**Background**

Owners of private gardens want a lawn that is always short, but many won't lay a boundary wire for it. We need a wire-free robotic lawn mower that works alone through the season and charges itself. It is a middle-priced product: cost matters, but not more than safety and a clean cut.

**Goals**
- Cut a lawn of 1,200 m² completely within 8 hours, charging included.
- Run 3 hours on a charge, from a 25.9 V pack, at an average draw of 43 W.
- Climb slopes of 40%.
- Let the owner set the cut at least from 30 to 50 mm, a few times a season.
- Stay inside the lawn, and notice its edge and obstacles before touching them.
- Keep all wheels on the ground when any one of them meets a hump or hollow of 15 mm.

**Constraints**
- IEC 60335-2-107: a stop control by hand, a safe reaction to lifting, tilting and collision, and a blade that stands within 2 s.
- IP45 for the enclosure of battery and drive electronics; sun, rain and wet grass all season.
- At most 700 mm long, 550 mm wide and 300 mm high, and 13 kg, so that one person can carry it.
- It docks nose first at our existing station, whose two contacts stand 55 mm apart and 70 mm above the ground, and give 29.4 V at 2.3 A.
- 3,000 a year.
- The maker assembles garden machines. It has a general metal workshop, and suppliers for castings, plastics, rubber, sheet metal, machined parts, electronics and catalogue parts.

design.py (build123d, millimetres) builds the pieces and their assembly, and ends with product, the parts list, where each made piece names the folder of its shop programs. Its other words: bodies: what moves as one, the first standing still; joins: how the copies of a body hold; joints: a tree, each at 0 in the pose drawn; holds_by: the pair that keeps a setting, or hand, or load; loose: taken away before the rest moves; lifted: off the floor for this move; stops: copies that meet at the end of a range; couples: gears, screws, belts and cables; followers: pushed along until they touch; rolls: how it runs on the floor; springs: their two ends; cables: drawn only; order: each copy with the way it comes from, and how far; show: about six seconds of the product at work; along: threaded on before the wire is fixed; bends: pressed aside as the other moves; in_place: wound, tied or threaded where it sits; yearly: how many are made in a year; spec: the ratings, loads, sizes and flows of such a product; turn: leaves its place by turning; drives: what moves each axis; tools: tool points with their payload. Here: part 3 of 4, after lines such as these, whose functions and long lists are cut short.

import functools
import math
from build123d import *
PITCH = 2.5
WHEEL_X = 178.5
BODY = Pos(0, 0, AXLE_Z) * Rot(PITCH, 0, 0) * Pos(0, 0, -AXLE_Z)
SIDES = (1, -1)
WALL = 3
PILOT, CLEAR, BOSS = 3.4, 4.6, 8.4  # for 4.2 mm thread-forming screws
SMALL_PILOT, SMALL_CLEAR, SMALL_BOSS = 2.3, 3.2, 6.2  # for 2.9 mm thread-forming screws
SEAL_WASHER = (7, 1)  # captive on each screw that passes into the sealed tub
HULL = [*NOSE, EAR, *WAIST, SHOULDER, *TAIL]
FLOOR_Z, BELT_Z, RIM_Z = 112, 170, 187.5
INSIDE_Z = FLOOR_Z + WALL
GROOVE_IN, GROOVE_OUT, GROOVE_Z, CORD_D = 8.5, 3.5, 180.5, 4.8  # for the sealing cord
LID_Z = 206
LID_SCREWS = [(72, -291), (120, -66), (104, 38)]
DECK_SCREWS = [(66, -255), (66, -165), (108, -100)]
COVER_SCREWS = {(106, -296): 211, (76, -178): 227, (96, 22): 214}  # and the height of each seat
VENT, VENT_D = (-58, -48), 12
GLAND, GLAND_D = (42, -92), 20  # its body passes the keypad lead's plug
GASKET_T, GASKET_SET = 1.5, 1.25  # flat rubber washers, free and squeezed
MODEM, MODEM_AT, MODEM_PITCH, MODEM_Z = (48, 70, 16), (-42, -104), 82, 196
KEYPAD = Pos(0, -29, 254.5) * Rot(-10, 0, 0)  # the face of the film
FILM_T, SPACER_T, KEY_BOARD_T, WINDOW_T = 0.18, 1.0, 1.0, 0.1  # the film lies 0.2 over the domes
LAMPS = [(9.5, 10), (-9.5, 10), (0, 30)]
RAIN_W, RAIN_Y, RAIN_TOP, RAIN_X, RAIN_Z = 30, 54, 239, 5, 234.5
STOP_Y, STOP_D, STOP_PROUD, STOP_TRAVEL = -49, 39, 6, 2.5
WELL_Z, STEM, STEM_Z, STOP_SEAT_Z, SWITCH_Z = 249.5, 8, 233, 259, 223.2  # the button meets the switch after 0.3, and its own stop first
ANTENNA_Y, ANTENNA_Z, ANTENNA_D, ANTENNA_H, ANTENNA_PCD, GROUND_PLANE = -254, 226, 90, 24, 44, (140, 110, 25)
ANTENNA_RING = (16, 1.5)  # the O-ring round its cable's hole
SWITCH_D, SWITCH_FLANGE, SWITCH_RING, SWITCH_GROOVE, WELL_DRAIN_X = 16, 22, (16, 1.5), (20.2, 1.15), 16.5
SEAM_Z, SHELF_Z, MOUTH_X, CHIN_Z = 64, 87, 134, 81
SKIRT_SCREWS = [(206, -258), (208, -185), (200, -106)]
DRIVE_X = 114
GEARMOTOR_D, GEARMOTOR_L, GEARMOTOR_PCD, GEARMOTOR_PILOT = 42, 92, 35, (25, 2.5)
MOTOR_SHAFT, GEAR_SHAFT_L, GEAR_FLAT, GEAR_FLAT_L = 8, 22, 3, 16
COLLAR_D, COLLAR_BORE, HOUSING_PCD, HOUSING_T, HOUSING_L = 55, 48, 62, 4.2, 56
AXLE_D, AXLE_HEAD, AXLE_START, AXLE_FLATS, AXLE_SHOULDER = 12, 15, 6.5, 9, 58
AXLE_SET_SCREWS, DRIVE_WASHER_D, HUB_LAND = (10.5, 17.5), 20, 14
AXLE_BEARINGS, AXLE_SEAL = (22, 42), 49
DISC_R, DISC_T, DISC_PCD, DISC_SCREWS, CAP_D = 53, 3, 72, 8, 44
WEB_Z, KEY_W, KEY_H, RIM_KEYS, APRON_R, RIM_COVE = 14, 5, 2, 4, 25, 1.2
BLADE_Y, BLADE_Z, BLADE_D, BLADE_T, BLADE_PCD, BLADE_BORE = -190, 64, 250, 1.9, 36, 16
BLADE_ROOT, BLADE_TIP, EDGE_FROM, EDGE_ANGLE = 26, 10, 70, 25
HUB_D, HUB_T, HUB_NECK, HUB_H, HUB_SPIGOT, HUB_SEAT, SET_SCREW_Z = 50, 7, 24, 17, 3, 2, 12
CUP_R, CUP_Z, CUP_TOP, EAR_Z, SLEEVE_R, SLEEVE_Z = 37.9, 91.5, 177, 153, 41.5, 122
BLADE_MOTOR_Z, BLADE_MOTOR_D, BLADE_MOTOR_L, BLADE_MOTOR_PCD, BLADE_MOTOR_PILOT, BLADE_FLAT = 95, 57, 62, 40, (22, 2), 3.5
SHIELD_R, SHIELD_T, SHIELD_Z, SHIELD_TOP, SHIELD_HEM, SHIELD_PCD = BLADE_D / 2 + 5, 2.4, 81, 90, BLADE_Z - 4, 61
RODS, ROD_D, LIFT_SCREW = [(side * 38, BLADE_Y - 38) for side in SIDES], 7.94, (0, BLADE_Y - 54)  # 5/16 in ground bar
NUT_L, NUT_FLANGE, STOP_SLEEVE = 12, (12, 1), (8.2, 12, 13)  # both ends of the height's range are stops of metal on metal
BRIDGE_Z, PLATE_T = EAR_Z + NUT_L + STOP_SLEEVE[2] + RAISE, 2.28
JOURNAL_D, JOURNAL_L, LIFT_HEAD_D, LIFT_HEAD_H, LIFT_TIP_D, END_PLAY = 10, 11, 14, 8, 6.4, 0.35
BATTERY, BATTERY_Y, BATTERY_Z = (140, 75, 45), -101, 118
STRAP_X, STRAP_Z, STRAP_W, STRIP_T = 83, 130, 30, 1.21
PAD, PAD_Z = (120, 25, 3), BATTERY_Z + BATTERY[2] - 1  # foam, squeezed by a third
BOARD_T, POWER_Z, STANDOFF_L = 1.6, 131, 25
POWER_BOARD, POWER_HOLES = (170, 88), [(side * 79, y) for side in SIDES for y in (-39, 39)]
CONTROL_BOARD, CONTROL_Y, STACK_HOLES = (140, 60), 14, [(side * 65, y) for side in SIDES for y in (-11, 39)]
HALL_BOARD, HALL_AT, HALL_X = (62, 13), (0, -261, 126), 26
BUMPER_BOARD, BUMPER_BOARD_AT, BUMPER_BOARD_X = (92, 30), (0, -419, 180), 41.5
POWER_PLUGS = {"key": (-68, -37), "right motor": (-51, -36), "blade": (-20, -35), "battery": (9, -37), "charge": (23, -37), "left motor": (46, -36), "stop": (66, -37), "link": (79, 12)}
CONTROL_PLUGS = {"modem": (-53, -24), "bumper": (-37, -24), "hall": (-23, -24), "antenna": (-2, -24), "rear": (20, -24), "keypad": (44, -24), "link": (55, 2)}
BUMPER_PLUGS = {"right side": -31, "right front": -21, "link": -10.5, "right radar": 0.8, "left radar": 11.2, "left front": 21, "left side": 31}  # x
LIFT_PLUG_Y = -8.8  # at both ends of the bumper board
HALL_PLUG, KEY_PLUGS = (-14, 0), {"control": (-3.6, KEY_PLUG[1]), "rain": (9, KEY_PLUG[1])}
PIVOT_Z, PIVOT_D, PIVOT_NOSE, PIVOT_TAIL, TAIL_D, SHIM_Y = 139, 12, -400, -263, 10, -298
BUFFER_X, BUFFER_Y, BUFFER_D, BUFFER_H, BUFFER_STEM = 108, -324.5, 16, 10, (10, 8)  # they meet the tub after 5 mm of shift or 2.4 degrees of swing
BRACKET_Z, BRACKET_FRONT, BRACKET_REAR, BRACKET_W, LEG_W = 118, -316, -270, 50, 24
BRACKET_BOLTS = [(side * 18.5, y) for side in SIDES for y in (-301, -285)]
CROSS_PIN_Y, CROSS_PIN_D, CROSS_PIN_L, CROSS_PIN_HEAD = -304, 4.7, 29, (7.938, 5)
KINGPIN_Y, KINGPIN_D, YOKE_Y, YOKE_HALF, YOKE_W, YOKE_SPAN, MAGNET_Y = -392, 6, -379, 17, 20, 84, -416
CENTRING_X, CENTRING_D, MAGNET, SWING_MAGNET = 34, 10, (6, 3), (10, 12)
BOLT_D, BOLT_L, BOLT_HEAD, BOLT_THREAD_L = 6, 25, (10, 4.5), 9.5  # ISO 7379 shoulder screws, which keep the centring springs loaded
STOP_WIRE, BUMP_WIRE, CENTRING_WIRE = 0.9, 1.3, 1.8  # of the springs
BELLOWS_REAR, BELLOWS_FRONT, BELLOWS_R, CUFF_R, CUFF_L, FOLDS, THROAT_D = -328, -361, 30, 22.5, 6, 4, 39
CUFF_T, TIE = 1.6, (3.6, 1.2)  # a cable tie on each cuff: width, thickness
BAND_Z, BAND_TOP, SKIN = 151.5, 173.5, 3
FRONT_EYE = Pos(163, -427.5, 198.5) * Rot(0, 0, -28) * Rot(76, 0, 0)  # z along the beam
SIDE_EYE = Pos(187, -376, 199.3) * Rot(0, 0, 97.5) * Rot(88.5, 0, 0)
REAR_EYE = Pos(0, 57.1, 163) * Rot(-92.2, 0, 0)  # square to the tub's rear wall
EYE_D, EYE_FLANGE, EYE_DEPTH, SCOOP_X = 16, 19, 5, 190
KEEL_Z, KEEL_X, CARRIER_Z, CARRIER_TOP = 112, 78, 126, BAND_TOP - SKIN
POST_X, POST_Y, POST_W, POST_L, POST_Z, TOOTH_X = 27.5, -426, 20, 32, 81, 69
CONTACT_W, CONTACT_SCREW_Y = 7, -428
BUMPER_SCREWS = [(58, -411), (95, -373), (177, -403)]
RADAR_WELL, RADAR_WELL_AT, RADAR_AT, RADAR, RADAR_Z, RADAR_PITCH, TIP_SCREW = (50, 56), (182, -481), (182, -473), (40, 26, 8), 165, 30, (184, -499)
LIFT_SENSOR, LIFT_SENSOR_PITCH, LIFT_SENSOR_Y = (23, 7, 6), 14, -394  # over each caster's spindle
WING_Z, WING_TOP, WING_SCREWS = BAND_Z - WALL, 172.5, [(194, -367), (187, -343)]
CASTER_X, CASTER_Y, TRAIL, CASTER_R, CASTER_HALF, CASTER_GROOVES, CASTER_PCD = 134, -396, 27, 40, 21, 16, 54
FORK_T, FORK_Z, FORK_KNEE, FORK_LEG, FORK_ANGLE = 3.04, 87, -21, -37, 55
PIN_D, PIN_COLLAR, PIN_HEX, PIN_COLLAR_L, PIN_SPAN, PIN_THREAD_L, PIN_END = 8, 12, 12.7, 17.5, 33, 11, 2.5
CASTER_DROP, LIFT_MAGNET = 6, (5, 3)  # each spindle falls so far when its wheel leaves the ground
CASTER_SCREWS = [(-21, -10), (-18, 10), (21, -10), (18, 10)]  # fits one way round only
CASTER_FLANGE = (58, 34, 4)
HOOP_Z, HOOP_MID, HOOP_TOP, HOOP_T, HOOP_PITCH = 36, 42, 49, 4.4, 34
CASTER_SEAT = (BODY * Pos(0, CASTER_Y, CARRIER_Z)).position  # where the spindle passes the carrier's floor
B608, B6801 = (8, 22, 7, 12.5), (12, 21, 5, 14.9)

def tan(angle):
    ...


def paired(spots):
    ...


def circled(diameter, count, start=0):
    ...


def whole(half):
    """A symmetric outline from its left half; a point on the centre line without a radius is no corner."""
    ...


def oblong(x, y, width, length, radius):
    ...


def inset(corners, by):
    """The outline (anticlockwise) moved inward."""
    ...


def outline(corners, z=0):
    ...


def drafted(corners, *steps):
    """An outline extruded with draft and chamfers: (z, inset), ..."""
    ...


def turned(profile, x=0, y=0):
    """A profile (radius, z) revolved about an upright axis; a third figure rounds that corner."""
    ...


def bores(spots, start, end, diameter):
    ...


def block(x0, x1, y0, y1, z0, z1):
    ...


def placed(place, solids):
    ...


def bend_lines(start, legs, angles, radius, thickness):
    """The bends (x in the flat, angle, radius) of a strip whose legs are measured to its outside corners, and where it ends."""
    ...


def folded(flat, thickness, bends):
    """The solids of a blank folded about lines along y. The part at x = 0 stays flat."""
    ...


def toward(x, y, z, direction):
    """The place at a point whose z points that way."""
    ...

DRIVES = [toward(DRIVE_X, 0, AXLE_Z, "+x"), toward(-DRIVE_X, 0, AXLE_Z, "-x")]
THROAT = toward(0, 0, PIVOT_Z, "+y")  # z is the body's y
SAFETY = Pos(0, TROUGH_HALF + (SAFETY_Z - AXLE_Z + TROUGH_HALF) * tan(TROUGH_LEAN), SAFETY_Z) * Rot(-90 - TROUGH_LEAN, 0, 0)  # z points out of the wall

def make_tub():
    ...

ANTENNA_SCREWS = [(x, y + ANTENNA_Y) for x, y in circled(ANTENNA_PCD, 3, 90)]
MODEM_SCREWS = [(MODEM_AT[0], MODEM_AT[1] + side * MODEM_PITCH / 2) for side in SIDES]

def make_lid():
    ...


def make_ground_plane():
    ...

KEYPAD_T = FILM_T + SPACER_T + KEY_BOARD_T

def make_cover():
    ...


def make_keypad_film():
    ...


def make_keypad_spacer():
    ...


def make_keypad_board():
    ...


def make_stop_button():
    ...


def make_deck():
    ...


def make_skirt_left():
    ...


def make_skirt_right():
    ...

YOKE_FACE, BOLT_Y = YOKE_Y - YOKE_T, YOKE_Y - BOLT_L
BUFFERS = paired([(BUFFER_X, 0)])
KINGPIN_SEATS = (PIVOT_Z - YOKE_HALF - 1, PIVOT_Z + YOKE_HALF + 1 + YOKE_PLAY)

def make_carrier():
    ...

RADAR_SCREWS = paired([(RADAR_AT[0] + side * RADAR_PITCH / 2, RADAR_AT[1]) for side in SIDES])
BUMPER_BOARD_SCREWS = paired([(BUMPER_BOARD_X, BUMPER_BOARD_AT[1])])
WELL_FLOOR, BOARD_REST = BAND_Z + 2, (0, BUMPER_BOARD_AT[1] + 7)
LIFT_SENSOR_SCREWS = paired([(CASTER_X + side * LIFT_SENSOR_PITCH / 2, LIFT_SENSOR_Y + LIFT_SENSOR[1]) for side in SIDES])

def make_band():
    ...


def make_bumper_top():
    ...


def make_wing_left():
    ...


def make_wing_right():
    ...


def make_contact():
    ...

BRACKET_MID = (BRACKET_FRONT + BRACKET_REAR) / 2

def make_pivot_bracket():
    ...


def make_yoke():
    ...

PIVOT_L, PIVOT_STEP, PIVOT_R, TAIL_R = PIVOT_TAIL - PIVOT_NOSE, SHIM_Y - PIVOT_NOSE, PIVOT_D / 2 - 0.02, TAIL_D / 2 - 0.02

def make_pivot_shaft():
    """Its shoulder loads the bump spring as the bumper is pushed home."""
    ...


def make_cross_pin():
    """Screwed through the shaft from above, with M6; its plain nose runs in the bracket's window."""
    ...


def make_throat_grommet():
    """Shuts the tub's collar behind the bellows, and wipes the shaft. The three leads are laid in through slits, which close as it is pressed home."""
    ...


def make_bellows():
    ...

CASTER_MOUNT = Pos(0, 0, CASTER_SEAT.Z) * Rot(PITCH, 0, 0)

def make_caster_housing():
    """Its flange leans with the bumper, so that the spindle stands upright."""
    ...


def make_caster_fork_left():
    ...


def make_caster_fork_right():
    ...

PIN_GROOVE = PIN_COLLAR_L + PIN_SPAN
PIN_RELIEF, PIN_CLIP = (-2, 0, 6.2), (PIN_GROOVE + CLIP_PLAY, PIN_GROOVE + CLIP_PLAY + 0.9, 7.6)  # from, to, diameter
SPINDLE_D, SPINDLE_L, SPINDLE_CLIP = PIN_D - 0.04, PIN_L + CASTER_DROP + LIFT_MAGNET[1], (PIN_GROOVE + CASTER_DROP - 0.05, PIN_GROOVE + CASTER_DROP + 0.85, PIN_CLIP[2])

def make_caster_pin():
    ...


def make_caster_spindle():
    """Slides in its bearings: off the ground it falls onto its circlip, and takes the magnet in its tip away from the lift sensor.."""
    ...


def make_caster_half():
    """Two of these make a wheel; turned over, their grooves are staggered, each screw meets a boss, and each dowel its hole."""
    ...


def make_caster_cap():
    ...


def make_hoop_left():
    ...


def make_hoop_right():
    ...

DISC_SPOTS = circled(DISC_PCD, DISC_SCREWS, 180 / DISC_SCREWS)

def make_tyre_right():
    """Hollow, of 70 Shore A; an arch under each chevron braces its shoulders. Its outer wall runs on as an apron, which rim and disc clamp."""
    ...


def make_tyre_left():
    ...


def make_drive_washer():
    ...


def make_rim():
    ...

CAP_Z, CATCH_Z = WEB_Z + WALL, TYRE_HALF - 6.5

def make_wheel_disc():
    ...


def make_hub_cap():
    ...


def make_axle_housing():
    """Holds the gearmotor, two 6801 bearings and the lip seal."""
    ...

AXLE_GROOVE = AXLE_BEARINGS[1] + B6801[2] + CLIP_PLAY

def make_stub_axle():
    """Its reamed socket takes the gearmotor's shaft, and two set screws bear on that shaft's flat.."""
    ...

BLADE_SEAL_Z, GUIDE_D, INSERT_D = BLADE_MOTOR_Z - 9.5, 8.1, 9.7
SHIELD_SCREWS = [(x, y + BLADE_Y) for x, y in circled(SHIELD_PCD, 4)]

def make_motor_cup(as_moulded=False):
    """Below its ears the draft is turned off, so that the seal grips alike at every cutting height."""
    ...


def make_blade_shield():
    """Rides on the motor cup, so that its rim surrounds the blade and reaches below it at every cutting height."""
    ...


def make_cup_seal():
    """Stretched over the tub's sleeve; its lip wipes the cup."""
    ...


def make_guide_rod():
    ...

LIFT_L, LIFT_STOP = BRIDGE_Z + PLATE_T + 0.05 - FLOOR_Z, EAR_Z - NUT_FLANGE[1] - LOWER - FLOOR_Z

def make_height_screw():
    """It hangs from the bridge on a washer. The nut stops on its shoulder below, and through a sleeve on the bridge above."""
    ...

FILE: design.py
def bridge_blank():
    (x, y), front = RODS[0], LIFT_SCREW[1]
    with BuildSketch() as blank:
        add(outline(whole([(0, front - 11, 20), (x + 9, y - 6, 7), (x + 5, y + 11, 7), (0, front + 10, 30)])))
        with Locations(*RODS):
            Circle(2.25, mode=Mode.SUBTRACT)
        with Locations(LIFT_SCREW):
            Circle(LIFT_TIP_D / 2 + 0.2, mode=Mode.SUBTRACT)
    return blank.face()


def make_bridge():
    with BuildPart() as bridge:
        extrude(bridge_blank(), PLATE_T, dir=(0, 0, 1))
    return bridge.part


HUB_PROFILE = [(HUB_NECK / 2 - 0.5, HUB_H), (HUB_NECK / 2, HUB_H - 0.5), (HUB_NECK / 2, HUB_T), (HUB_D / 2 - 0.5, HUB_T), (HUB_D / 2, HUB_T - 0.5), (HUB_D / 2, 0), (BLADE_BORE / 2 - 0.1, 0), (BLADE_BORE / 2 - 0.1, 0.5 - HUB_SPIGOT), (BLADE_BORE / 2 - 0.6, -HUB_SPIGOT)]
BLADE_SCREWS, HUB_BORE = circled(BLADE_PCD, 4, 45), MOTOR_SHAFT + 0.02


def make_blade_hub():
    with BuildPart() as hub:
        add(turned([(0, HUB_H), *HUB_PROFILE, (0, -HUB_SPIGOT)]))
        add(bores([(0, 0)], HUB_H, HUB_SEAT, HUB_BORE) + bores([(0, 0)], HUB_H, -HUB_SPIGOT, 4.5), mode=Mode.SUBTRACT)
        add(bores(BLADE_SCREWS, 0, HUB_T, 5) + placed(toward(0, 0, SET_SCREW_Z, "+x"), bores([(0, 0)], 0, HUB_NECK, 5)), mode=Mode.SUBTRACT)
    return hub.part


BLADE_REACH = math.sqrt((BLADE_D / 2) ** 2 - BLADE_TIP**2)


def blade_edges():
    """The leading edge of each arm, from where its bevel starts to beyond the tip."""
    root, tip = Vector(BLADE_ROOT, -BLADE_ROOT), Vector(BLADE_REACH, -BLADE_TIP)
    way = (tip - root).normalized()
    return [[(tip + way * along).rotate(Axis.Z, 90 * k) for along in (EDGE_FROM - BLADE_REACH, 5)] for k in range(4)]


def blade_blank():
    arm = [(BLADE_ROOT, -BLADE_ROOT, 25), (BLADE_REACH, -BLADE_TIP, 0), (BLADE_REACH, BLADE_TIP, 0)]
    with BuildSketch() as blank:
        add(outline([(*tuple(Vector(x, y).rotate(Axis.Z, 90 * k))[:2], r) for k in range(4) for x, y, r in arm]))
        Circle(BLADE_BORE / 2, mode=Mode.SUBTRACT)
        with Locations(*BLADE_SCREWS):
            Circle(2.75, mode=Mode.SUBTRACT)
    return blank.face()


def make_blade():
    with BuildPart() as blade:
        extrude(blade_blank(), BLADE_T, dir=(0, 0, 1))
        for start, end in blade_edges():
            way = (end - start).normalized()
            with BuildSketch(Plane(start, x_dir=Vector(0, 0, 1).cross(way), z_dir=way)):
                Polygon((-1, -tan(EDGE_ANGLE)), (6, 6 * tan(EDGE_ANGLE)), (-1, 6 * tan(EDGE_ANGLE)), align=None)
            extrude(amount=(end - start).length, mode=Mode.SUBTRACT)
    return blade.part


# ---------------------------------------------------------------- battery strap and boards

STRAP_HALF = BATTERY[0] / 2 + 0.5 + STRIP_T
STRAP_RIGHT, STRAP_EYE = bend_lines(0, [STRAP_HALF, PAD_Z + PAD[2] + STRIP_T - STRAP_Z, STRAP_X - STRAP_HALF + STRIP_T], [-90, 90], 1.5, STRIP_T)
STRAP_BENDS = [(-x, angle, radius) for x, angle, radius in STRAP_RIGHT[::-1]] + STRAP_RIGHT


def strap_blank():
    with BuildSketch() as blank:
        RectangleRounded(2 * STRAP_EYE + 15, STRAP_W, 4)
        with Locations(*paired([(STRAP_EYE, 0)])):
            Circle(CLEAR / 2 + 0.1, mode=Mode.SUBTRACT)
    return blank.face()


def make_battery_strap():
    with BuildPart() as strap:
        add(folded(strap_blank(), STRIP_T, STRAP_BENDS))
    return strap.part


def bare_board(size, holes):
    with BuildPart() as board:
        with BuildSketch():
            RectangleRounded(*size, 2)
            with Locations(*holes):
                Circle(1.6, mode=Mode.SUBTRACT)
        extrude(amount=BOARD_T)
    return board.part


def make_power_board():
    return bare_board(POWER_BOARD, POWER_HOLES + STACK_HOLES)


def make_control_board():
    return bare_board(CONTROL_BOARD, [(x, y - CONTROL_Y) for x, y in STACK_HOLES])


def make_hall_board():
    return bare_board(HALL_BOARD, paired([(HALL_X, 0)]))


def make_bumper_board():
    return bare_board(BUMPER_BOARD, paired([(BUMPER_BOARD_X, 0)]))


# ---------------------------------------------------------------- bought parts


def lathed(profile, *cuts):
    with BuildPart() as part:
        add(turned(profile))
        if cuts:
            add(cuts, mode=Mode.SUBTRACT)
    return part.part


def hexagon(across_flats, start, end):
    return Solid.extrude(Face(Wire.make_polygon([(*point, start) for point in circled(across_flats / math.cos(math.pi / 6), 6)])), (0, 0, end - start))


def make_tube(bore, outside, length):
    return lathed([(bore / 2, 0), (outside / 2, 0), (outside / 2, length), (bore / 2, length)])


def make_pan_screw(d, length, head, height, point):
    recess = [block(-head / 4, head / 4, -d / 10, d / 10, height / 3, height), block(-d / 10, d / 10, -head / 4, head / 4, height / 3, height)]
    return lathed([(0, -length), (d / 2 - point / 2, -length), (d / 2, point - length), (d / 2, 0), (head / 2, 0), (head / 2, height / 2), (head / 3, height), (0, height)], *recess)


def make_tapping_screw(d, length):
    return make_pan_screw(d, length, 1.9 * d, 0.83 * d, 0.8 * d)


def make_button_screw(d, length):
    head, height, key = {4: (7.6, 2.2, 2.5), 5: (9.5, 2.75, 3), 6: (10.5, 3.3, 4)}[d]
    return lathed([(0, -length), (0.4 * d, -length), (d / 2, 0.5 - length), (d / 2, 0), (head / 2, 0), (head / 2, 0.15 * height), (0.4 * head, 0.6 * height), (0.25 * head, height), (0, height)], hexagon(key, 0.4 * height, height))


def make_cap_screw(length):
    return lathed([(0, -length), (1.55, -length), (2, 0.5 - length), (2, 0), (3.5, 0), (3.5, 3.6), (3.15, 4), (0, 4)], hexagon(3, 1.8, 4))


def make_sealing_screw(screw):
    """The screw with its bonded washer, whose face bears on the work."""
    with BuildPart() as sealing:
        add([make_disc(*SEAL_WASHER), screw.moved(Pos(0, 0, SEAL_WASHER[1]))])
    return sealing.part


def make_set_screw(length):
    return lathed([(0, -length), (1.8, -length), (2.5, 0.7 - length), (2.5, 0), (0, 0)], hexagon(2.5, -0.38 * length, 0))


def make_shoulder_screw():
    (head, height), r, end = BOLT_HEAD, BOLT_D / 2 - 0.015, -BOLT_L - BOLT_THREAD_L
    return lathed([(0, end), (2, end), (2.5, end + 0.5), (2.5, -BOLT_L), (r, -BOLT_L), (r, 0), (head / 2, 0), (head / 2, height - 0.4), (head / 2 - 0.4, height), (0, height)], hexagon(3, height - 2.5, height))


def make_height_nut():
    flange, thick = NUT_FLANGE
    return lathed([(4, 0), (INSERT_D / 2 - 0.4, 0), (INSERT_D / 2, -0.8), (INSERT_D / 2, -NUT_L), (flange / 2, -NUT_L), (flange / 2, -NUT_L - thick), (4, -NUT_L - thick)])

def make_buffer():
    r, (stem, length) = BUFFER_D / 2, BUFFER_STEM
    return lathed([(0, -length), (stem / 2 - 1, -length), (stem / 2, 1.5 - length), (stem / 2, 0), (r, 0), (r - 0.8, BUFFER_H - 2), (r - 2.5, BUFFER_H), (0, BUFFER_H)])


def make_cable_tie():
    (width, thick), r = TIE, CUFF_R + CUFF_T - 0.3
    with BuildPart() as tie:
        add([turned([(r, -width / 2), (r + thick, -width / 2), (r + thick, width / 2), (r, width / 2)]), block(-2.8, 2.8, r + 0.5, r + 4.5, -2.6, 2.6)])
    return tie.part


def make_lift_sensor():
    length, width, height = LIFT_SENSOR
    with BuildPart() as sensor:
        add([drafted(oblong(0, 0, length, width, 1), (0, 0), (height, 0)), drafted(oblong(0, width / 2, length, 2 * width, 2), (0, 0), (height / 2, 0))])
        add(bores(paired([(LIFT_SENSOR_PITCH / 2, width)]), -1, height, SMALL_CLEAR), mode=Mode.SUBTRACT)
    return sensor.part


def make_safety_socket():
    return lathed([(0, -20), (6, -20), (6, -13), (8, -13), (8, 0), (11, 0), (11, 2), (7.5, 2.5), (7.5, 8), (5.5, 8), (5.5, -4), (0, -4)])


def make_safety_key():
    with BuildPart() as key:
        add(turned([(0, -4), (5, -4), (5.5, -3.5), (5.5, 8), (9, 8), (9, 14), (0, 14)]))
        add(drafted(oblong(0, 0, 16, 4, 1.5), (13, 0), (28, 0.4)))
    return key.part


def make_nut(d, across_flats, height):
    with BuildPart() as nut:
        add(hexagon(across_flats, 0, height))
        Cylinder(d / 2, 3 * height, mode=Mode.SUBTRACT)
    return nut.part


def make_lock_nut(d):
    across_flats, height, top = {3: (5.5, 2.4, 4), 4: (7, 3.2, 5), 5: (8, 4.7, 6.2)}[d]
    with BuildPart() as nut:
        add([hexagon(across_flats, 0, height), turned([(0, height), (0.47 * across_flats, height), (0.4 * across_flats, top), (0, top)])])
        Cylinder(d / 2, 3 * top, mode=Mode.SUBTRACT)
    return nut.part


def make_standoff():
    with BuildPart() as standoff:
        add([hexagon(5.5, 0, STANDOFF_L)] + bores([(0, 0)], 0, -6, 3))
        add(bores([(0, 0)], STANDOFF_L, STANDOFF_L - 6, 3), mode=Mode.SUBTRACT)
    return standoff.part


def make_dowel(d, length):
    return lathed([(0, 0), (0.4 * d, 0), (d / 2, d / 10), (d / 2, length - d / 10), (0.4 * d, length), (0, length)])


def make_inner_ring(bore, outside, width, ring):
    r = bore / 2
    return lathed([(r + 0.3, 0), (ring / 2, 0), (ring / 2, width), (r + 0.3, width), (r, width - 0.3), (r, 0.3)])


def make_outer_ring(bore, outside, width, ring):
    r, race = outside / 2, outside / 2 - 1.5
    return lathed([(ring / 2 + 0.1, 0.3), (race, 0.3), (race, 0), (r - 0.3, 0), (r, 0.3), (r, width - 0.3), (r - 0.3, width), (race, width), (race, width - 0.3), (ring / 2 + 0.1, width - 0.3)])


def make_circlip(groove_d, thickness, width, lug, gap):
    with BuildPart() as ring:
        with BuildSketch():
            with Locations((0, 0.2 * width)):
                Circle(groove_d / 2 + 0.8 * width)
            Rectangle(3.6 * gap, groove_d / 2 + lug, align=(Align.CENTER, Align.MAX))
            Circle(groove_d / 2 + lug, mode=Mode.INTERSECT)
            Circle(groove_d / 2, mode=Mode.SUBTRACT)
            Rectangle(gap, groove_d + lug, align=(Align.CENTER, Align.MAX), mode=Mode.SUBTRACT)
        extrude(amount=thickness)
    return ring.part


def make_shaft_seal(d):
    r = d / 2
    return lathed([(r + 1.5, 0), (10.6, 0), (11, 0.7), (11, 6.3), (10.6, 7), (9.8, 7), (9.6, 2), (r + 2.1, 2), (r + 2.4, 6.2), (r + 1.6, 6.6), (r, 5), (r + 1.4, 2)])


def make_bush(bore, length, flange):
    return lathed([(bore / 2 + 0.02, 1), (flange / 2, 1), (flange / 2, 0), (bore / 2 + 1, 0), (bore / 2 + 1, 1.6 - length), (bore / 2 + 0.65, 1 - length), (bore / 2 + 0.02, 1 - length)])


def make_o_ring(bore, cord):
    with BuildPart() as ring:
        Torus((bore + cord) / 2, cord / 2)
    return ring.part


def make_gland():
    with BuildPart() as gland:
        add([hexagon(24, 0, 4), hexagon(24, 8, 19), turned([(0, -10), (GLAND_D / 2, -10), (GLAND_D / 2, 6), (11.8, 8), (11.8, 20), (9, 24), (0, 24)])])
        add(bores([(0, 0)], -10, 24, 7) + bores([(0, 0)], -10, 12, 15), mode=Mode.SUBTRACT)
    return gland.part


def make_modem():
    width, length, height = MODEM
    with BuildPart() as modem:
        add([drafted(oblong(0, 0, width, length, 4), (-height, 0), (0, 0)), drafted(oblong(0, 0, 12, MODEM_PITCH + 10, 4), (-2.5, 0), (0, 0))])
        add(bores([(0, side * MODEM_PITCH / 2) for side in SIDES], -3, 0, SMALL_CLEAR), mode=Mode.SUBTRACT)
    return modem.part


def make_vent():
    return lathed([(0, -5), (7.5, -5), (8.5, -4), (8.5, 0), (VENT_D / 2, 0), (VENT_D / 2, WALL), (VENT_D / 2 + 0.5, WALL), (VENT_D / 2 - 0.5, WALL + 4), (VENT_D / 2 - 1.5, WALL + 4), (VENT_D / 2 - 1.5, -2), (0, -2)])


def make_sealing_cord():
    path = outline(inset(whole(HULL), (GROOVE_IN + GROOVE_OUT) / 2), GROOVE_Z + CORD_D / 2).outer_wire()
    with BuildPart() as cord:
        with BuildSketch(Plane(path @ 0, z_dir=path % 0)):
            Circle(CORD_D / 2)
        sweep(path=path)
    return cord.part


def make_motor(diameter, length, pcd, start, pilot):
    r, (boss, boss_l) = diameter / 2, pilot
    holes = bores(circled(pcd, 4, start), 0, -8, 4) + bores([(0, 0)], 3, -20.1, MOTOR_SHAFT + 0.1)
    return lathed([(0, boss_l), (boss / 2, boss_l), (boss / 2, 0), (r, 0), (r, -0.45 * length), (r - 0.6, -0.45 * length), (r - 0.6, 8 - length), (r, 8 - length), (r, 1 - length), (r - 1, -length), (0, -length)], *holes)


def make_motor_shaft(length, flat, flat_l, *cuts):
    return lathed([(0, -20), (MOTOR_SHAFT / 2, -20), (MOTOR_SHAFT / 2, length - 0.4), (MOTOR_SHAFT / 2 - 0.4, length), (0, length)], block(flat, 9, -9, 9, length - flat_l, length), *cuts)


def make_disc(diameter, height):
    with BuildPart() as disc:
        Cylinder(diameter / 2, height, align=(Align.CENTER, Align.CENTER, Align.MIN))
    return disc.part


def make_battery_pad():
    with BuildPart() as pad:
        Box(*PAD, align=(Align.CENTER, Align.CENTER, Align.MIN))
    return pad.part


def make_battery():
    with BuildPart() as battery:
        Box(*BATTERY, align=(Align.CENTER, Align.CENTER, Align.MIN))
        fillet(battery.edges(), 5)
    return battery.part


def make_antenna():
    r = ANTENNA_D / 2
    return lathed([(0, 0), (r, 0), (r, 9), (r - 4, ANTENNA_H - 5), (r - 14, ANTENNA_H), (0, ANTENNA_H)], *bores(circled(ANTENNA_PCD, 3, 90), 0, 9, 4))


def make_ultrasonic_sensor():
    r = EYE_D / 2
    return lathed([(0, 0.9), (r - 2.2, 0.9), (r - 2, 0.3), (r - 1, 0.3), (r - 0.8, 1.5), (EYE_FLANGE / 2 - 0.5, 1.5), (EYE_FLANGE / 2, 0), (r + 0.25, 0), (r + 0.25, -SKIN - 0.2), (r + 0.75, -SKIN - 0.2), (r, -SKIN - 2.5), (r - 0.6, -12), (0, -12)])


def make_radar():
    with BuildPart() as radar:
        with BuildSketch():
            RectangleRounded(*RADAR[:2], 3)
            with Locations(*paired([(RADAR_PITCH / 2, 0)])):
                Circle(SMALL_CLEAR / 2, mode=Mode.SUBTRACT)
        extrude(amount=RADAR[2])
    return radar.part


def make_stop_switch():
    with BuildPart() as switch:
        add(turned([(0, -26), (7, -26), (7, -15), (SWITCH_D / 2, -15), (SWITCH_D / 2, 0), (SWITCH_FLANGE / 2, 0), (SWITCH_FLANGE / 2, 1.2), (SWITCH_FLANGE / 2 - 0.8, 2), (6.1, 2), (6.1, -3.1), (0, -3.1)]))
        add([block(x - 0.25, x + 0.25, y - 1.4, y + 1.4, -33, -26) for x in (-3, 3) for y in (-3, 3)])
    return switch.part


def make_switch_plunger():
    return lathed([(0, -0.5), (6, -0.5), (6, 4.7), (5.7, 5), (0, 5)])


def make_solder_tag():
    with BuildPart() as tag:
        add([turned([(1.6, 0), (3.2, 0), (3.2, 0.5), (1.6, 0.5)]), block(-1.5, 1.5, 2.5, 7, 0, 0.5), block(-1.5, 1.5, 6.5, 7, 0, 9)])
    return tag.part


# ---------------------------------------------------------------- assembly


def at(x, y, z):
    return [round(v, 3) for v in (BODY * Pos(x, y, z)).position]


def way(x, y, z):
    return [round(v, 6) for v in Vector(x, y, z).rotate(Axis.X, PITCH)]


def from_above(spots, z):
    return [BODY * Pos(x, y, z) for x, y in spots]


def from_below(spots, z):
    return [BODY * toward(x, y, z, "-z") for x, y in spots]


def both_sides(place):
    plane, flip = Plane(place), lambda v: Vector(-v.X, v.Y, v.Z)
    return [place, Location(Plane(flip(plane.origin), x_dir=flip(plane.x_dir), z_dir=flip(plane.z_dir)))]


def on(places, z, spots=((0, 0),), flipped=False):
    """Places along the axis of each of some units."""
    return [place * Pos(x, y, z) * Rot(180 * flipped, 0, 0) for place in places for x, y in spots]


UNITS = [BODY * drive for drive in DRIVES]
WHEELS = on(UNITS, WHEEL_X - DRIVE_X)
BLADE_MOTOR = BODY * toward(0, BLADE_Y, BLADE_MOTOR_Z, "-z")
HUB = BODY * Pos(0, BLADE_Y, BLADE_Z + BLADE_T) * Rot(0, 0, 45)
BLADE_SHAFT_L = BLADE_MOTOR_Z - BLADE_Z - BLADE_T - HUB_SEAT
LIFT = BODY * Pos(*LIFT_SCREW, FLOOR_Z)
PIVOT = BODY * THROAT
BUMP_SPRING_L, BUMP_SPRING_D = BRACKET_REAR - PLATE_T - 1 - SHIM_Y - 1, 15
CENTRING_L, CENTRING_SPOTS = YOKE_FACE - BOLT_Y, paired([(CENTRING_X, 0)])
STOP_SPRING_L, STOP_SPRING_D = STOP_SEAT_Z - WELL_Z, 14.2
CASTERS = [Pos(side * CASTER_X, CASTER_SEAT.Y, 0) for side in SIDES]
SPINDLES = on(CASTERS, FORK_Z)
CASTER_AXLES = [caster * toward(side * (FORK_LEG + FORK_T), TRAIL, CASTER_R, outward) for caster, side, outward in zip(CASTERS, SIDES, ("+x", "-x"))]
PINS = SPINDLES + CASTER_AXLES
CASTER_HALVES = [wheel * turn for wheel in on(CASTER_AXLES, PIN_COLLAR_L + PIN_SPAN / 2) for turn in (Location(), Location((0, 0, 0), (1, 1, 0), 180))]
CONTROL_Z = POWER_Z + BOARD_T + STANDOFF_L
STOP = [(0, STOP_Y)]
CONTACTS = paired([(POST_X, CONTACT_SCREW_Y)])
TAG_Z = POST_Z + SKIN + 0.5
HOOP_SPOTS = [(0, side * HOOP_PITCH / 2) for side in SIDES]

if __name__ == "__main__":
    screw_16, screw_13, screw_19 = (make_tapping_screw(4.2, length) for length in (16, 13, 19))
    small_9, small_16 = (make_tapping_screw(2.9, length) for length in (9.5, 16))
    m4_8, m4_10, m4_12, m4_16 = (make_button_screw(4, length) for length in (8, 10, 12, 16))
    sealing_16, sealing_m4_10 = make_sealing_screw(screw_16), make_sealing_screw(m4_10)
    m3_nut, m4_nut, large_washer, sensor = make_lock_nut(3), make_lock_nut(4), make_tube(4.3, 12, 1), make_ultrasonic_sensor()
    copies = lambda places, part: [place * part for place in places]
    assembly = Compound(children=[
        BODY * make_tub(),  # Tub-1
        BODY * make_sealing_cord(),  # Sealing cord-1
        BODY * Pos(*VENT, FLOOR_Z) * make_vent(),  # Vent-1
        BODY * make_lid(),  # Lid-1
        *copies(from_below(paired(LID_SCREWS), RIM_Z - WALL), sealing_16),  # Lid screw
        BODY * SAFETY * make_tube(SWITCH_D, 22, GASKET_T),  # Socket gasket-1
        BODY * SAFETY * Pos(0, 0, GASKET_SET) * make_safety_socket(),  # Safety socket-1
        BODY * SAFETY * Pos(0, 0, GASKET_SET) * make_safety_key(),  # Safety key-1
        BODY * SAFETY * Pos(0, 0, -WALL - 3.02) * make_nut(SWITCH_D, 19, 3),  # Socket nut-1
        BODY * Pos(*GLAND, LID_Z) * make_tube(GLAND_D, 24, GASKET_T),  # Gland washer-1
        BODY * Pos(*GLAND, LID_Z + GASKET_SET) * make_gland(),  # Cable gland-1
        BODY * Pos(*GLAND, LID_Z - WALL - 5) * make_nut(GLAND_D, 26, 5),  # Gland nut-1
        BODY * Pos(*MODEM_AT, MODEM_Z) * make_modem(),  # Modem-1
        *copies(from_below(MODEM_SCREWS, MODEM_Z - 2.5), small_9),  # Modem screw
        BODY * Pos(0, ANTENNA_Y, ANTENNA_Z - STRIP_T) * make_ground_plane(),  # Ground plane-1
        BODY * Pos(0, ANTENNA_Y, ANTENNA_Z - STRIP_T / 2) * make_o_ring(*ANTENNA_RING),  # Antenna O-ring-1
        BODY * Pos(0, ANTENNA_Y, ANTENNA_Z) * make_antenna(),  # RTK antenna-1
        *copies(from_below(ANTENNA_SCREWS, ANTENNA_Z - STRIP_T - WALL), make_sealing_screw(m4_12)),  # Antenna screw
        BODY * Pos(0, STOP_Y, SWITCH_Z) * make_stop_switch(),  # Stop switch-1
        BODY * Pos(0, STOP_Y, SWITCH_Z - SWITCH_GROOVE[1] / 2) * make_o_ring(*SWITCH_RING),  # Switch O-ring-1
        BODY * Pos(0, STOP_Y, SWITCH_Z) * make_switch_plunger(),  # Switch plunger-1
        BODY * Pos(0, STOP_Y, SWITCH_Z - WALL - 3) * make_nut(SWITCH_D, 18, 3),  # Switch nut-1
        BODY * make_cover(),  # Cover-1
        *copies([place for spot, seat in COVER_SCREWS.items() for place in from_below(paired([spot]), seat - WALL)], sealing_16),  # Cover screw
        *copies(on([BODY * toward(0, 0, RAIN_Z, "+y")], RAIN_Y + 0.1, paired([(RAIN_X, 0)])), small_9),  # Rain electrode
        BODY * KEYPAD * Pos(0, 0, -KEYPAD_T) * make_keypad_board(),  # Keypad board-1
        BODY * KEYPAD * Pos(0, 0, -FILM_T - SPACER_T) * make_keypad_spacer(),  # Keypad spacer-1
        BODY * KEYPAD * Pos(0, 0, -FILM_T) * make_keypad_film(),  # Keypad film-1
        *copies(on([BODY * KEYPAD], -FILM_T - WINDOW_T, LAMPS), make_disc(8, WINDOW_T)),  # Lamp window
        BODY * make_stop_button(),  # Stop button-1
        BODY * Pos(0, STOP_Y, WELL_Z) * make_tube(STOP_SPRING_D - 2 * STOP_WIRE, STOP_SPRING_D, STOP_SPRING_L),  # Stop spring-1
        BODY * Pos(0, STOP_Y, STEM_Z - 1) * large_washer,  # Stop washer-1
        *copies(from_below(STOP, STEM_Z - 1), screw_13),  # Stop screw
        BODY * make_deck(),  # Deck-1
        *copies(from_below(paired(DECK_SCREWS), FLOOR_Z - WALL), screw_16),  # Deck screw
        BODY * make_skirt_left(),  # Skirt left-1
        BODY * make_skirt_right(),  # Skirt right-1
        *copies(from_below(paired(SKIRT_SCREWS), SEAM_Z - WALL), screw_16),  # Skirt screw
        BODY * Pos(0, BATTERY_Y, BATTERY_Z) * make_battery(),  # Battery-1
        BODY * Pos(0, BATTERY_Y, PAD_Z) * make_battery_pad(),  # Battery pad-1
        BODY * Pos(0, BATTERY_Y, PAD_Z + PAD[2]) * make_battery_strap(),  # Battery strap-1
        *copies(from_above(paired([(STRAP_X, BATTERY_Y)]), STRAP_Z + STRIP_T), screw_13),  # Strap screw
        BODY * Pos(0, 0, POWER_Z) * make_power_board(),  # Power board-1
        *copies(from_above(POWER_HOLES, POWER_Z + BOARD_T), small_9),  # Power board screw
        *copies(from_above(STACK_HOLES, POWER_Z + BOARD_T), make_standoff()),  # Standoff
        *copies(from_below(STACK_HOLES, POWER_Z), m3_nut),  # Standoff nut
        BODY * Pos(0, CONTROL_Y, CONTROL_Z) * make_control_board(),  # Control board-1
        *copies(from_above(STACK_HOLES, CONTROL_Z + BOARD_T), make_pan_screw(3, 6, 5.6, 2.4, 0.4)),  # Control board screw
        BODY * Pos(*HALL_AT) * make_hall_board(),  # Hall board-1
        *copies(from_above(paired([(HALL_X, HALL_AT[1])]), HALL_AT[2] + BOARD_T), small_9),  # Hall board screw
        # wheel drives
        *copies(UNITS, make_axle_housing()),  # Axle housing
        *copies(on(UNITS, HOUSING_T, circled(HOUSING_PCD, 4, 45)), screw_16),  # Housing screw
        *copies(on(UNITS, 0.78), make_o_ring(49, 2)),  # Housing O-ring
        *copies(UNITS, make_motor(GEARMOTOR_D, GEARMOTOR_L, GEARMOTOR_PCD, 0, GEARMOTOR_PILOT)),  # Gearmotor
        *copies(UNITS, make_motor_shaft(GEAR_SHAFT_L, GEAR_FLAT, GEAR_FLAT_L)),  # Gearmotor shaft
        *copies(on(UNITS, HOUSING_T, circled(GEARMOTOR_PCD, 4)), make_sealing_screw(make_cap_screw(10))),  # Gearmotor screw
        *copies(UNITS, make_stub_axle()),  # Stub axle
        *copies([unit * toward(GEAR_FLAT + 5, 0, z, "+x") for unit in UNITS for z in AXLE_SET_SCREWS], make_set_screw(5)),  # Axle set screw
        *copies(on(UNITS, AXLE_SHOULDER), make_drive_washer()),  # Drive washer
        *copies([unit * Pos(0, 0, z) for unit in UNITS for z in AXLE_BEARINGS], make_outer_ring(*B6801)),  # Axle bearing outer
        *copies([unit * Pos(0, 0, z) for unit in UNITS for z in AXLE_BEARINGS], make_inner_ring(*B6801)),  # Axle bearing inner
        *copies(on(UNITS, AXLE_GROOVE + 0.05), make_circlip(11.5, 1, 1.8, 3.3, 3.3)),  # Axle circlip
        *copies(on(UNITS, HOUSING_L, flipped=True), make_shaft_seal(AXLE_D)),  # Axle seal
        *copies(WHEELS, make_rim()),  # Rim
        WHEELS[0] * Rot(0, 180, 0) * make_tyre_left(),  # Tyre left-1
        WHEELS[1] * make_tyre_right(),  # Tyre right-1
        *copies(WHEELS, make_wheel_disc()),  # Wheel disc
        *copies(on(WHEELS, WEB_Z, DISC_SPOTS, flipped=True), small_16),  # Disc screw
        *copies(on(WHEELS, WEB_Z + WALL), make_tube(6.4, 18, 1.6)),  # Wheel washer
        *copies(on(WHEELS, WEB_Z + WALL + 1.6), make_button_screw(6, 12)),  # Wheel screw
        *copies(on(WHEELS, CAP_Z), make_hub_cap()),  # Hub cap
        # blade and cutting height
        BODY * Pos(0, BLADE_Y) * make_cup_seal(),  # Cup seal-1
        *copies(from_above(RODS, INSIDE_Z), make_guide_rod()),  # Guide rod
        *copies(from_below(RODS, FLOOR_Z), sealing_m4_10),  # Rod screw
        BODY * Pos(0, 0, BRIDGE_Z) * make_bridge(),  # Bridge-1
        *copies(from_above(RODS, BRIDGE_Z + PLATE_T), m4_10),  # Bridge screw
        LIFT * make_height_screw(),  # Height screw-1
        LIFT * Pos(0, 0, 5.5) * make_o_ring(7.5, 1.5),  # Height O-ring-1
        LIFT * Pos(0, 0, LIFT_L) * large_washer,  # Height washer-1
        LIFT * Pos(0, 0, LIFT_L + 1) * m4_8,  # Height end screw-1
        BODY * make_motor_cup(),  # Motor cup-1
        BODY * Pos(*LIFT_SCREW, EAR_Z + NUT_L) * make_height_nut(),  # Height nut-1
        BODY * Pos(*LIFT_SCREW, EAR_Z + NUT_L) * make_tube(*STOP_SLEEVE),  # Stop sleeve-1
        BODY * Pos(0, BLADE_Y, BLADE_SEAL_Z) * make_shaft_seal(MOTOR_SHAFT),  # Blade seal-1
        BLADE_MOTOR * make_motor(BLADE_MOTOR_D, BLADE_MOTOR_L, BLADE_MOTOR_PCD, 45, BLADE_MOTOR_PILOT),  # Blade motor-1
        *copies(on([BLADE_MOTOR], BLADE_MOTOR_Z - CUP_Z, circled(BLADE_MOTOR_PCD, 4, 45)), sealing_m4_10),  # Blade motor screw
        BLADE_MOTOR * Rot(0, 0, -45) * make_motor_shaft(BLADE_SHAFT_L, BLADE_FLAT, 14, *bores([(0, 0)], BLADE_SHAFT_L, BLADE_SHAFT_L - 10, 4)),  # Blade motor shaft-1
        BODY * Pos(0, BLADE_Y) * make_blade_shield(),  # Blade shield-1
        *copies(from_below(SHIELD_SCREWS, SHIELD_Z - SHIELD_T), screw_13),  # Shield screw
        HUB * make_blade_hub(),  # Blade hub-1
        HUB * toward(BLADE_FLAT + 8, 0, SET_SCREW_Z, "+x") * make_set_screw(8),  # Hub set screw-1
        *copies(on([HUB], -HUB_SPIGOT, flipped=True), m4_12),  # Hub screw
        HUB * Pos(0, 0, -BLADE_T) * make_blade(),  # Blade-1
        *copies(on([HUB], -BLADE_T, BLADE_SCREWS, flipped=True), make_button_screw(5, 8)),  # Blade screw
        # gimbal
        BODY * Pos(0, BRACKET_MID, BRACKET_Z) * Rot(0, 0, 90) * make_pivot_bracket(),  # Pivot bracket-1
        *copies(from_below(BRACKET_BOLTS, FLOOR_Z), make_sealing_screw(m4_16)),  # Bracket bolt
        *copies(from_above(BRACKET_BOLTS, BRACKET_Z + PLATE_T), m4_nut),  # Bracket nut
        PIVOT * Pos(0, 0, BRACKET_FRONT + PLATE_T) * make_bush(PIVOT_D, 9, 20),  # Pivot bush-1
        PIVOT * toward(0, 0, BRACKET_REAR - PLATE_T, "-z") * make_bush(TAIL_D, 9, 18),  # Tail bush-1
        PIVOT * Pos(0, 0, PIVOT_NOSE) * make_pivot_shaft(),  # Pivot shaft-1
        BODY * Pos(0, CROSS_PIN_Y, PIVOT_Z + PIVOT_R) * make_cross_pin(),  # Cross pin-1
        PIVOT * Pos(0, 0, SHIM_Y) * make_tube(TAIL_D + 0.05, 16, 1),  # Spring shim-1
        PIVOT * Pos(0, 0, SHIM_Y + 1) * make_tube(BUMP_SPRING_D - 2 * BUMP_WIRE, BUMP_SPRING_D, BUMP_SPRING_L),  # Bump spring-1
        PIVOT * Pos(0, 0, PIVOT_TAIL - MAGNET[1]) * make_disc(*MAGNET),  # Shift magnet-1
        BODY * Pos(0, MAGNET_Y, PIVOT_Z + YOKE_HALF) * make_disc(*SWING_MAGNET),  # Swing magnet-1
        BODY * Location(Plane((0, YOKE_Y, PIVOT_Z), x_dir=(0, 0, 1), z_dir=(0, -1, 0))) * make_yoke(),  # Yoke-1
        BODY * Pos(0, KINGPIN_Y, KEEL_Z + SKIN + 0.25) * make_dowel(KINGPIN_D, 55),  # Kingpin-1
        *copies(from_above([(0, KINGPIN_Y)], KINGPIN_SEATS[0]) + from_below([(0, KINGPIN_Y)], KINGPIN_SEATS[1]), make_bush(KINGPIN_D, 6, 12)),  # Kingpin bush
        *copies(on([PIVOT], YOKE_FACE, CENTRING_SPOTS, flipped=True), make_tube(CENTRING_D - 2 * CENTRING_WIRE, CENTRING_D, CENTRING_L)),  # Centring spring
        *copies(on([PIVOT], BOLT_Y, CENTRING_SPOTS, flipped=True), make_shoulder_screw()),  # Centring bolt
        *copies(on([PIVOT], YOKE_Y, CENTRING_SPOTS), make_lock_nut(5)),  # Centring nut
        PIVOT * Pos(0, 0, BELLOWS_REAR - CUFF_L) * Rot(180, 0, 0) * make_throat_grommet(),  # Throat grommet-1
        PIVOT * Pos(0, 0, BELLOWS_FRONT) * make_bellows(),  # Bellows-1
        *copies(on([PIVOT], BELLOWS_REAR - CUFF_L / 2) + on([PIVOT], BELLOWS_FRONT + CUFF_L / 2), make_cable_tie()),  # Bellows tie
        # bumper
        BODY * make_carrier(),  # Bumper carrier-1
        *copies(on([PIVOT], BUFFER_Y, BUFFERS), make_buffer()),  # Buffer
        BODY * make_band(),  # Bumper band-1
        *copies(from_above(paired([(CASTER_X, LIFT_SENSOR_Y)]), BAND_TOP), make_lift_sensor()),  # Lift sensor
        *copies(from_above(LIFT_SENSOR_SCREWS, BAND_TOP + LIFT_SENSOR[2] / 2), small_9),  # Lift sensor screw
        BODY * make_bumper_top(),  # Bumper top-1
        *copies(from_below(paired(BUMPER_SCREWS), CARRIER_TOP - WALL), screw_19),  # Bumper screw
        *copies(from_below(paired([TIP_SCREW]), WELL_FLOOR), screw_16),  # Tip screw
        BODY * make_wing_left(),  # Wing left-1
        BODY * make_wing_right(),  # Wing right-1
        *copies(from_below(paired(WING_SCREWS), WING_Z), screw_16),  # Wing screw
        *[BODY * place * sensor for place in (*both_sides(FRONT_EYE), *both_sides(SIDE_EYE), REAR_EYE)],  # Ultrasonic sensor
        *copies(from_above(paired([RADAR_AT]), RADAR_Z), make_radar()),  # Grass radar
        *copies(from_above(RADAR_SCREWS, RADAR_Z + RADAR[2]), small_16),  # Radar screw
        BODY * Pos(*BUMPER_BOARD_AT) * make_bumper_board(),  # Bumper board-1
        *copies(from_above(BUMPER_BOARD_SCREWS, BUMPER_BOARD_AT[2] + BOARD_T), small_9),  # Bumper board screw
        *copies([place * Rot(0, 0, -90) for place in from_above(CONTACTS, POST_Z - STRIP_T)], make_contact()),  # Charging contact
        *copies(from_below(CONTACTS, POST_Z - STRIP_T), make_pan_screw(3, 10, 5.6, 2.4, 0.4)),  # Contact screw
        *copies(from_above(CONTACTS, POST_Z + SKIN), make_tube(3.2, 7, 0.5)),  # Contact washer
        *copies(from_above(CONTACTS, TAG_Z), make_solder_tag()),  # Solder tag
        *copies(from_above(CONTACTS, TAG_Z + 0.5), m3_nut),  # Contact nut
        # casters
        *copies(CASTERS, make_caster_housing()),  # Caster housing
        *copies(on([caster * CASTER_MOUNT for caster in CASTERS], -CASTER_FLANGE[2], CASTER_SCREWS, flipped=True), screw_16),  # Caster screw
        *copies(SPINDLES, make_caster_spindle()),  # Caster spindle
        *copies(on(SPINDLES, SPINDLE_L - LIFT_MAGNET[1]), make_disc(*LIFT_MAGNET)),  # Lift magnet
        *copies(CASTER_AXLES, make_caster_pin()),  # Caster pin
        *copies(on(PINS, -FORK_T, flipped=True), make_nut(8, 13, 6.8)),  # Caster nut

        *copies(on(SPINDLES, SPINDLE_CLIP[0] + 0.05) + on(CASTER_AXLES, PIN_CLIP[0] + 0.05), make_circlip(7.6, 0.8, 1.5, 3.2, 1.8)),  # Caster circlip
        *copies([pin * Pos(0, 0, z) for pin in PINS for z in (PIN_COLLAR_L, PIN_GROOVE - B608[2])], make_outer_ring(*B608)),  # Caster bearing outer
        *copies([pin * Pos(0, 0, z) for pin in PINS for z in (PIN_COLLAR_L, PIN_GROOVE - B608[2])], make_inner_ring(*B608)),  # Caster bearing inner
        *copies(on(PINS, PIN_COLLAR_L + B608[2]), make_tube(8.2, 12, PIN_SPAN - 2 * B608[2])),  # Caster spacer
        SPINDLES[0] * Rot(0, 180, 0) * make_caster_fork_left(),  # Caster fork left-1
        SPINDLES[1] * Rot(180, 0, 0) * make_caster_fork_right(),  # Caster fork right-1
        *copies(CASTER_HALVES, make_caster_half()),  # Caster half
        *copies(on(CASTER_HALVES, WALL, circled(CASTER_PCD, 2)), small_16),  # Caster wheel screw
        *copies(on(CASTER_AXLES, PIN_GROOVE), make_caster_cap()),  # Caster cap
        CASTERS[0] * make_hoop_left(),  # Hoop left-1
        CASTERS[1] * make_hoop_right(),  # Hoop right-1
        *copies(on(CASTER_AXLES, -FORK_T - HOOP_T, HOOP_SPOTS, flipped=True), make_button_screw(4, 14)),  # Hoop screw
        *copies(on(CASTER_AXLES, 0, HOOP_SPOTS), m4_nut),  # Hoop nut
    ])


# ---------------------------------------------------------------- product


def each(name, *numbers):
    return [f"{name}-{number}" for number in numbers]


def run(name, count, unit=0):
    """The copies of a piece that belong to one of several like units."""
    return each(name, *range(unit * count + 1, (unit + 1) * count + 1))


def made(material, finish, *names, **more):
    return {name: {"folder": name.lower().replace(" ", "_"), "material": material, "finish": finish, **more} for name in names}


def bought(what, *names, **more):
    return {name: {"bought": what, **more} for name in names}


def thread(male, d, pitch, start, end, spots=((0, 0),)):
    return [{"male": male, "d": d, "pitch": pitch, "from": [x, y, start], "to": [x, y, end]} for x, y in spots]


def sealing_screws(kind, d, pitch, length, grams, *names):
    what = f"sealing screw, stainless, with a captive nitrile-bonded washer: {kind} x {length}"
    return bought(what, *names, material="stainless steel 304", finish=STEEL, grams=grams, threads=thread(True, d, pitch, 0, SEAL_WASHER[1] - length))


def put(names, direction=None, travel=40):
    return {"put": [names] if isinstance(names, str) else names, **({"from": direction, "travel": travel} if direction else {})}


def in_turn(names, direction, travel=40):
    return [put(name, direction, travel) for name in names]


def bearing(name, number):
    return [f"{name} bearing outer-{number}", f"{name} bearing inner-{number}"]


UP, DOWN, FORE, AFT = way(0, 0, 1), way(0, 0, -1), way(0, -1, 0), way(0, 1, 0)
SAFETY_OUT = way(*Plane(SAFETY).z_dir)
HANDS = list(enumerate(zip(("left", "right"), SIDES)))
BLACK, GREY, WHITE, STEEL = "#262626 plastic", "#3c3c3c plastic", "#eeeeee plastic", "stainless steel"
GEARMOTOR = "brushless planetary gear motor 42 mm, 24 V 25 W, 60 rpm, 2.5 N m, Hall sensors"
BLADE_DRIVE = "brushless motor 57 mm, 24 V 85 W, 3200 rpm, 0.25 N m, Hall sensors, thermistor"
SWITCH = "sealed panel push button 16 mm, IP67, momentary, raised, 3 A, two normally closed contacts"
SAFETY_KEY = "sealed two-pole panel socket M16, IP67, 5 A, with its pull-out bridging plug"
AXLE_BEARING, CASTER_BEARING = "sealed ball bearing 6801-2RS, 12 x 21 x 5", "sealed ball bearing 608-2RS, 8 x 22 x 7"
CLIP = dict(material="spring steel", finish="blackened spring steel", flexible=True)
RUBBER = dict(material="rubber", finish="black rubber")
BUSH = dict(material="filled pa6 with solid lubricant", finish="dark grey plastic")
LINED_BUSH = dict(material="steel, lined with bronze and PTFE", finish="tin")


def drive_steps(k, side):
    out, back = [side, 0, 0], [-side, 0, 0]
    motor = [put([f"Gearmotor-{k + 1}", f"Gearmotor shaft-{k + 1}"]), put(f"Stub axle-{k + 1}", out), put(run("Axle set screw", 2, k), way(0, 0, -side))]
    return [put(f"Axle housing-{k + 1}"), put(bearing("Axle", 2 * k + 1), back), put(bearing("Axle", 2 * k + 2), out), {"group": f"gearmotor {k + 1}", "steps": motor}, put(f"@gearmotor {k + 1}", back, 100),
            put(run("Gearmotor screw", 4, k), out), put(f"Axle circlip-{k + 1}", out), put(f"Axle seal-{k + 1}", out), put(f"Housing O-ring-{k + 1}", back, 100)]


def wheel_steps(k, hand, side):
    out = [side, 0, 0]
    return [put(f"Rim-{k + 1}"), put(f"Tyre {hand}-1", out, 80), put(f"Wheel disc-{k + 1}", out), put(run("Disc screw", DISC_SCREWS, k), [-side, 0, 0], 70)]


def swivel_steps(k):
    return [put(f"Caster housing-{k + 1}"), put(bearing("Caster", 2 * k + 1), [0, 0, -1]), put(f"Caster spacer-{k + 1}", [0, 0, 1]), put(bearing("Caster", 2 * k + 2), [0, 0, 1]), put(f"Caster spindle-{k + 1}", [0, 0, -1], 70),
            put(f"Caster circlip-{k + 1}", [0, 0, 1]), put(f"Lift magnet-{k + 1}", [0, 0, 1])]


def caster_steps(k, hand, side):
    out, back = [side, 0, 0], [-side, 0, 0]
    wheel = [put(f"Caster half-{2 * k + 1}"), put(f"Caster half-{2 * k + 2}", back), put(run("Caster wheel screw", 2, 2 * k), out), put(run("Caster wheel screw", 2, 2 * k + 1), back),
             put(bearing("Caster", 2 * k + 5), back), put(f"Caster spacer-{k + 3}", out), put(bearing("Caster", 2 * k + 6), out)]
    return [{"group": f"{hand} fork", "steps": [put(f"Caster fork {hand}-1"), put(f"Caster pin-{k + 1}", out), put(f"Caster nut-{k + 3}", back)]}, put(f"@{hand} fork", [0, 0, -1]), put(f"Caster nut-{k + 1}", [0, 0, -1], 70),
            {"group": f"{hand} caster wheel", "steps": wheel}, put(f"@{hand} caster wheel", out, 60), put(f"Caster circlip-{k + 3}", out), put(f"Caster cap-{k + 1}", out),
            {"put": [f"Hoop {hand}-1"], "path": [[-9 * side, 0, 0], [0, -20, 0], [0, 0, -100]]}, put(run("Hoop screw", 2, k), back, 18),
            {"put": run("Hoop nut", 2, k), "path": [[7 * side, 0, 0], [0, 0, -60]]}]


BUMPER_STEPS = [
    put("Bumper carrier-1"), put(run("Charging contact", 2), DOWN), put(run("Contact screw", 2), DOWN), put(run("Contact washer", 2), UP, 100), put(run("Solder tag", 2), UP, 100), put(run("Contact nut", 2), UP, 100),
    *[step for k, (hand, _) in HANDS for step in ({"group": f"{hand} swivel", "steps": swivel_steps(k)}, put(f"@{hand} swivel", [0, 0, -1], 60), put(run("Caster screw", 4, k), DOWN))],
    {"group": "yoke", "steps": [put("Yoke-1"), put("Swing magnet-1", UP), put(run("Centring spring", 2), FORE), put(run("Centring bolt", 2), FORE), put(run("Centring nut", 2), AFT)]},
    put("Kingpin bush-1", UP, 70), put("@yoke", UP, 70), put("Pivot shaft-1", AFT, 60), put("Kingpin-1", UP, 70), put("Shift magnet-1", AFT), put(run("Buffer", 2), AFT),
    {"group": "band", "steps": [put("Bumper band-1"), put("Kingpin bush-2", DOWN), put(run("Grass radar", 2), UP), put(run("Radar screw", 4), UP),
                                put(run("Lift sensor", 2), UP), put(run("Lift sensor screw", 4), UP), put("Bumper board-1", UP), put(run("Bumper board screw", 2), UP)]},
    put("@band", UP),
    {"group": "bumper top", "steps": [put("Bumper top-1"), *[put(f"Ultrasonic sensor-{k + 1}", way(*Plane(place).z_dir), 30) for k, place in enumerate(both_sides(FRONT_EYE) + both_sides(SIDE_EYE))]]},
    put("@bumper top", UP), put(run("Bumper screw", 6), DOWN, 80), put(run("Tip screw", 2), DOWN),
    *[step for k, (hand, side) in HANDS for step in caster_steps(k, hand, side)],
    *[{"put": [f"Wing {hand}-1"], "path": [way(0, 0, -1), way(0, 80, 0)]} for hand in ("left", "right")], put(run("Wing screw", 4), DOWN),
]
COVER_STEPS = [put("Cover-1"), put(run("Rain electrode", 2), AFT), {"group": "film", "steps": [put("Keypad film-1"), put(run("Lamp window", 3), DOWN)]},
               *in_turn(["Keypad board-1", "Keypad spacer-1", "@film", "Stop spring-1", "Stop button-1"], UP), put("Stop washer-1", DOWN), put("Stop screw-1", DOWN)]
TOP_STEPS = [put("Lid-1"), put("Switch O-ring-1", UP), put(["Stop switch-1", "Switch plunger-1"], UP, 50), put("Switch nut-1", DOWN), put("Gland washer-1", UP), put("Cable gland-1", UP), put("Gland nut-1", DOWN),
             put("Ground plane-1", UP), put("Antenna O-ring-1", UP), put("RTK antenna-1", UP), put(run("Antenna screw", 3), DOWN), put("Modem-1", DOWN), put(run("Modem screw", 2), DOWN),
             {"group": "cover", "steps": COVER_STEPS}, put("@cover", UP, 60), put(run("Cover screw", 6), DOWN)]


def cable(d, colour, *route):
    """The route lists corners in the level frame, each stretch after the name of the body that holds it. Bends have a radius of 3.6 diameters."""
    bodies = [next(name for name in route[k::-1] if isinstance(name, str)) for k, stop in enumerate(route) if not isinstance(stop, str)]
    spots, radius = [Vector(stop) for stop in route if not isinstance(stop, str)], 3.6 * d
    legs = [(b - a).normalized() for a, b in zip(spots, spots[1:])]
    through = [(bodies[0], spots[0], legs[0])]
    for body, spot, into, out in zip(bodies[1:], spots[1:], legs, legs[1:]):
        half = into.get_angle(out) / 2
        middle = (body, spot + (out - into).normalized() * radius * (math.hypot(1, tan(half)) - 1), (into + out).normalized())
        through += [(body, spot - into * radius * tan(half), into), *[middle] * (half > 24), (body, spot + out * radius * tan(half), out)]
    through.append((bodies[-1], spots[-1], legs[-1]))
    return {"d": d, "finish": f"{colour} rubber", "through": [[body, at(*spot), way(*heading)] for body, spot, heading in through]}


def power_plug(name, lane, height=9.5, dx=0):
    """Down from the height of a lane into a plug of the power board."""
    x, y = POWER_PLUGS[name]
    return (x + dx, y, lane), (x + dx, y, POWER_Z + BOARD_T + height)


def control_plug(name, lane, height=6):
    x, y = CONTROL_PLUGS[name]
    return (x, y + CONTROL_Y, lane), (x, y + CONTROL_Y, CONTROL_Z + BOARD_T + height)


def bumper_plug(name, lane):
    x, z = BUMPER_PLUGS[name], BUMPER_BOARD_AT[2] + BOARD_T + 2.1
    return (x, lane, z), (x, BUMPER_BOARD_AT[1] + BUMPER_BOARD[1] / 2 - 1.5, z)


def lift_plug():
    y, z = BUMPER_BOARD_AT[1] + LIFT_PLUG_Y, BUMPER_BOARD_AT[2] + BOARD_T + 2.1
    return (BUMPER_BOARD[0] / 2 + 7, y, z), (BUMPER_BOARD[0] / 2 - 1.5, y, z)


def keypad_plug(name, drop, dx=0):
    x, y = KEY_PLUGS[name]
    return [(KEYPAD * Pos(x + dx, y, -KEYPAD_T - 4.2 - down)).position for down in (drop, 0)]


def on_side(side, *spots):
    return [(side * x, y, z) for x, y, z in spots]
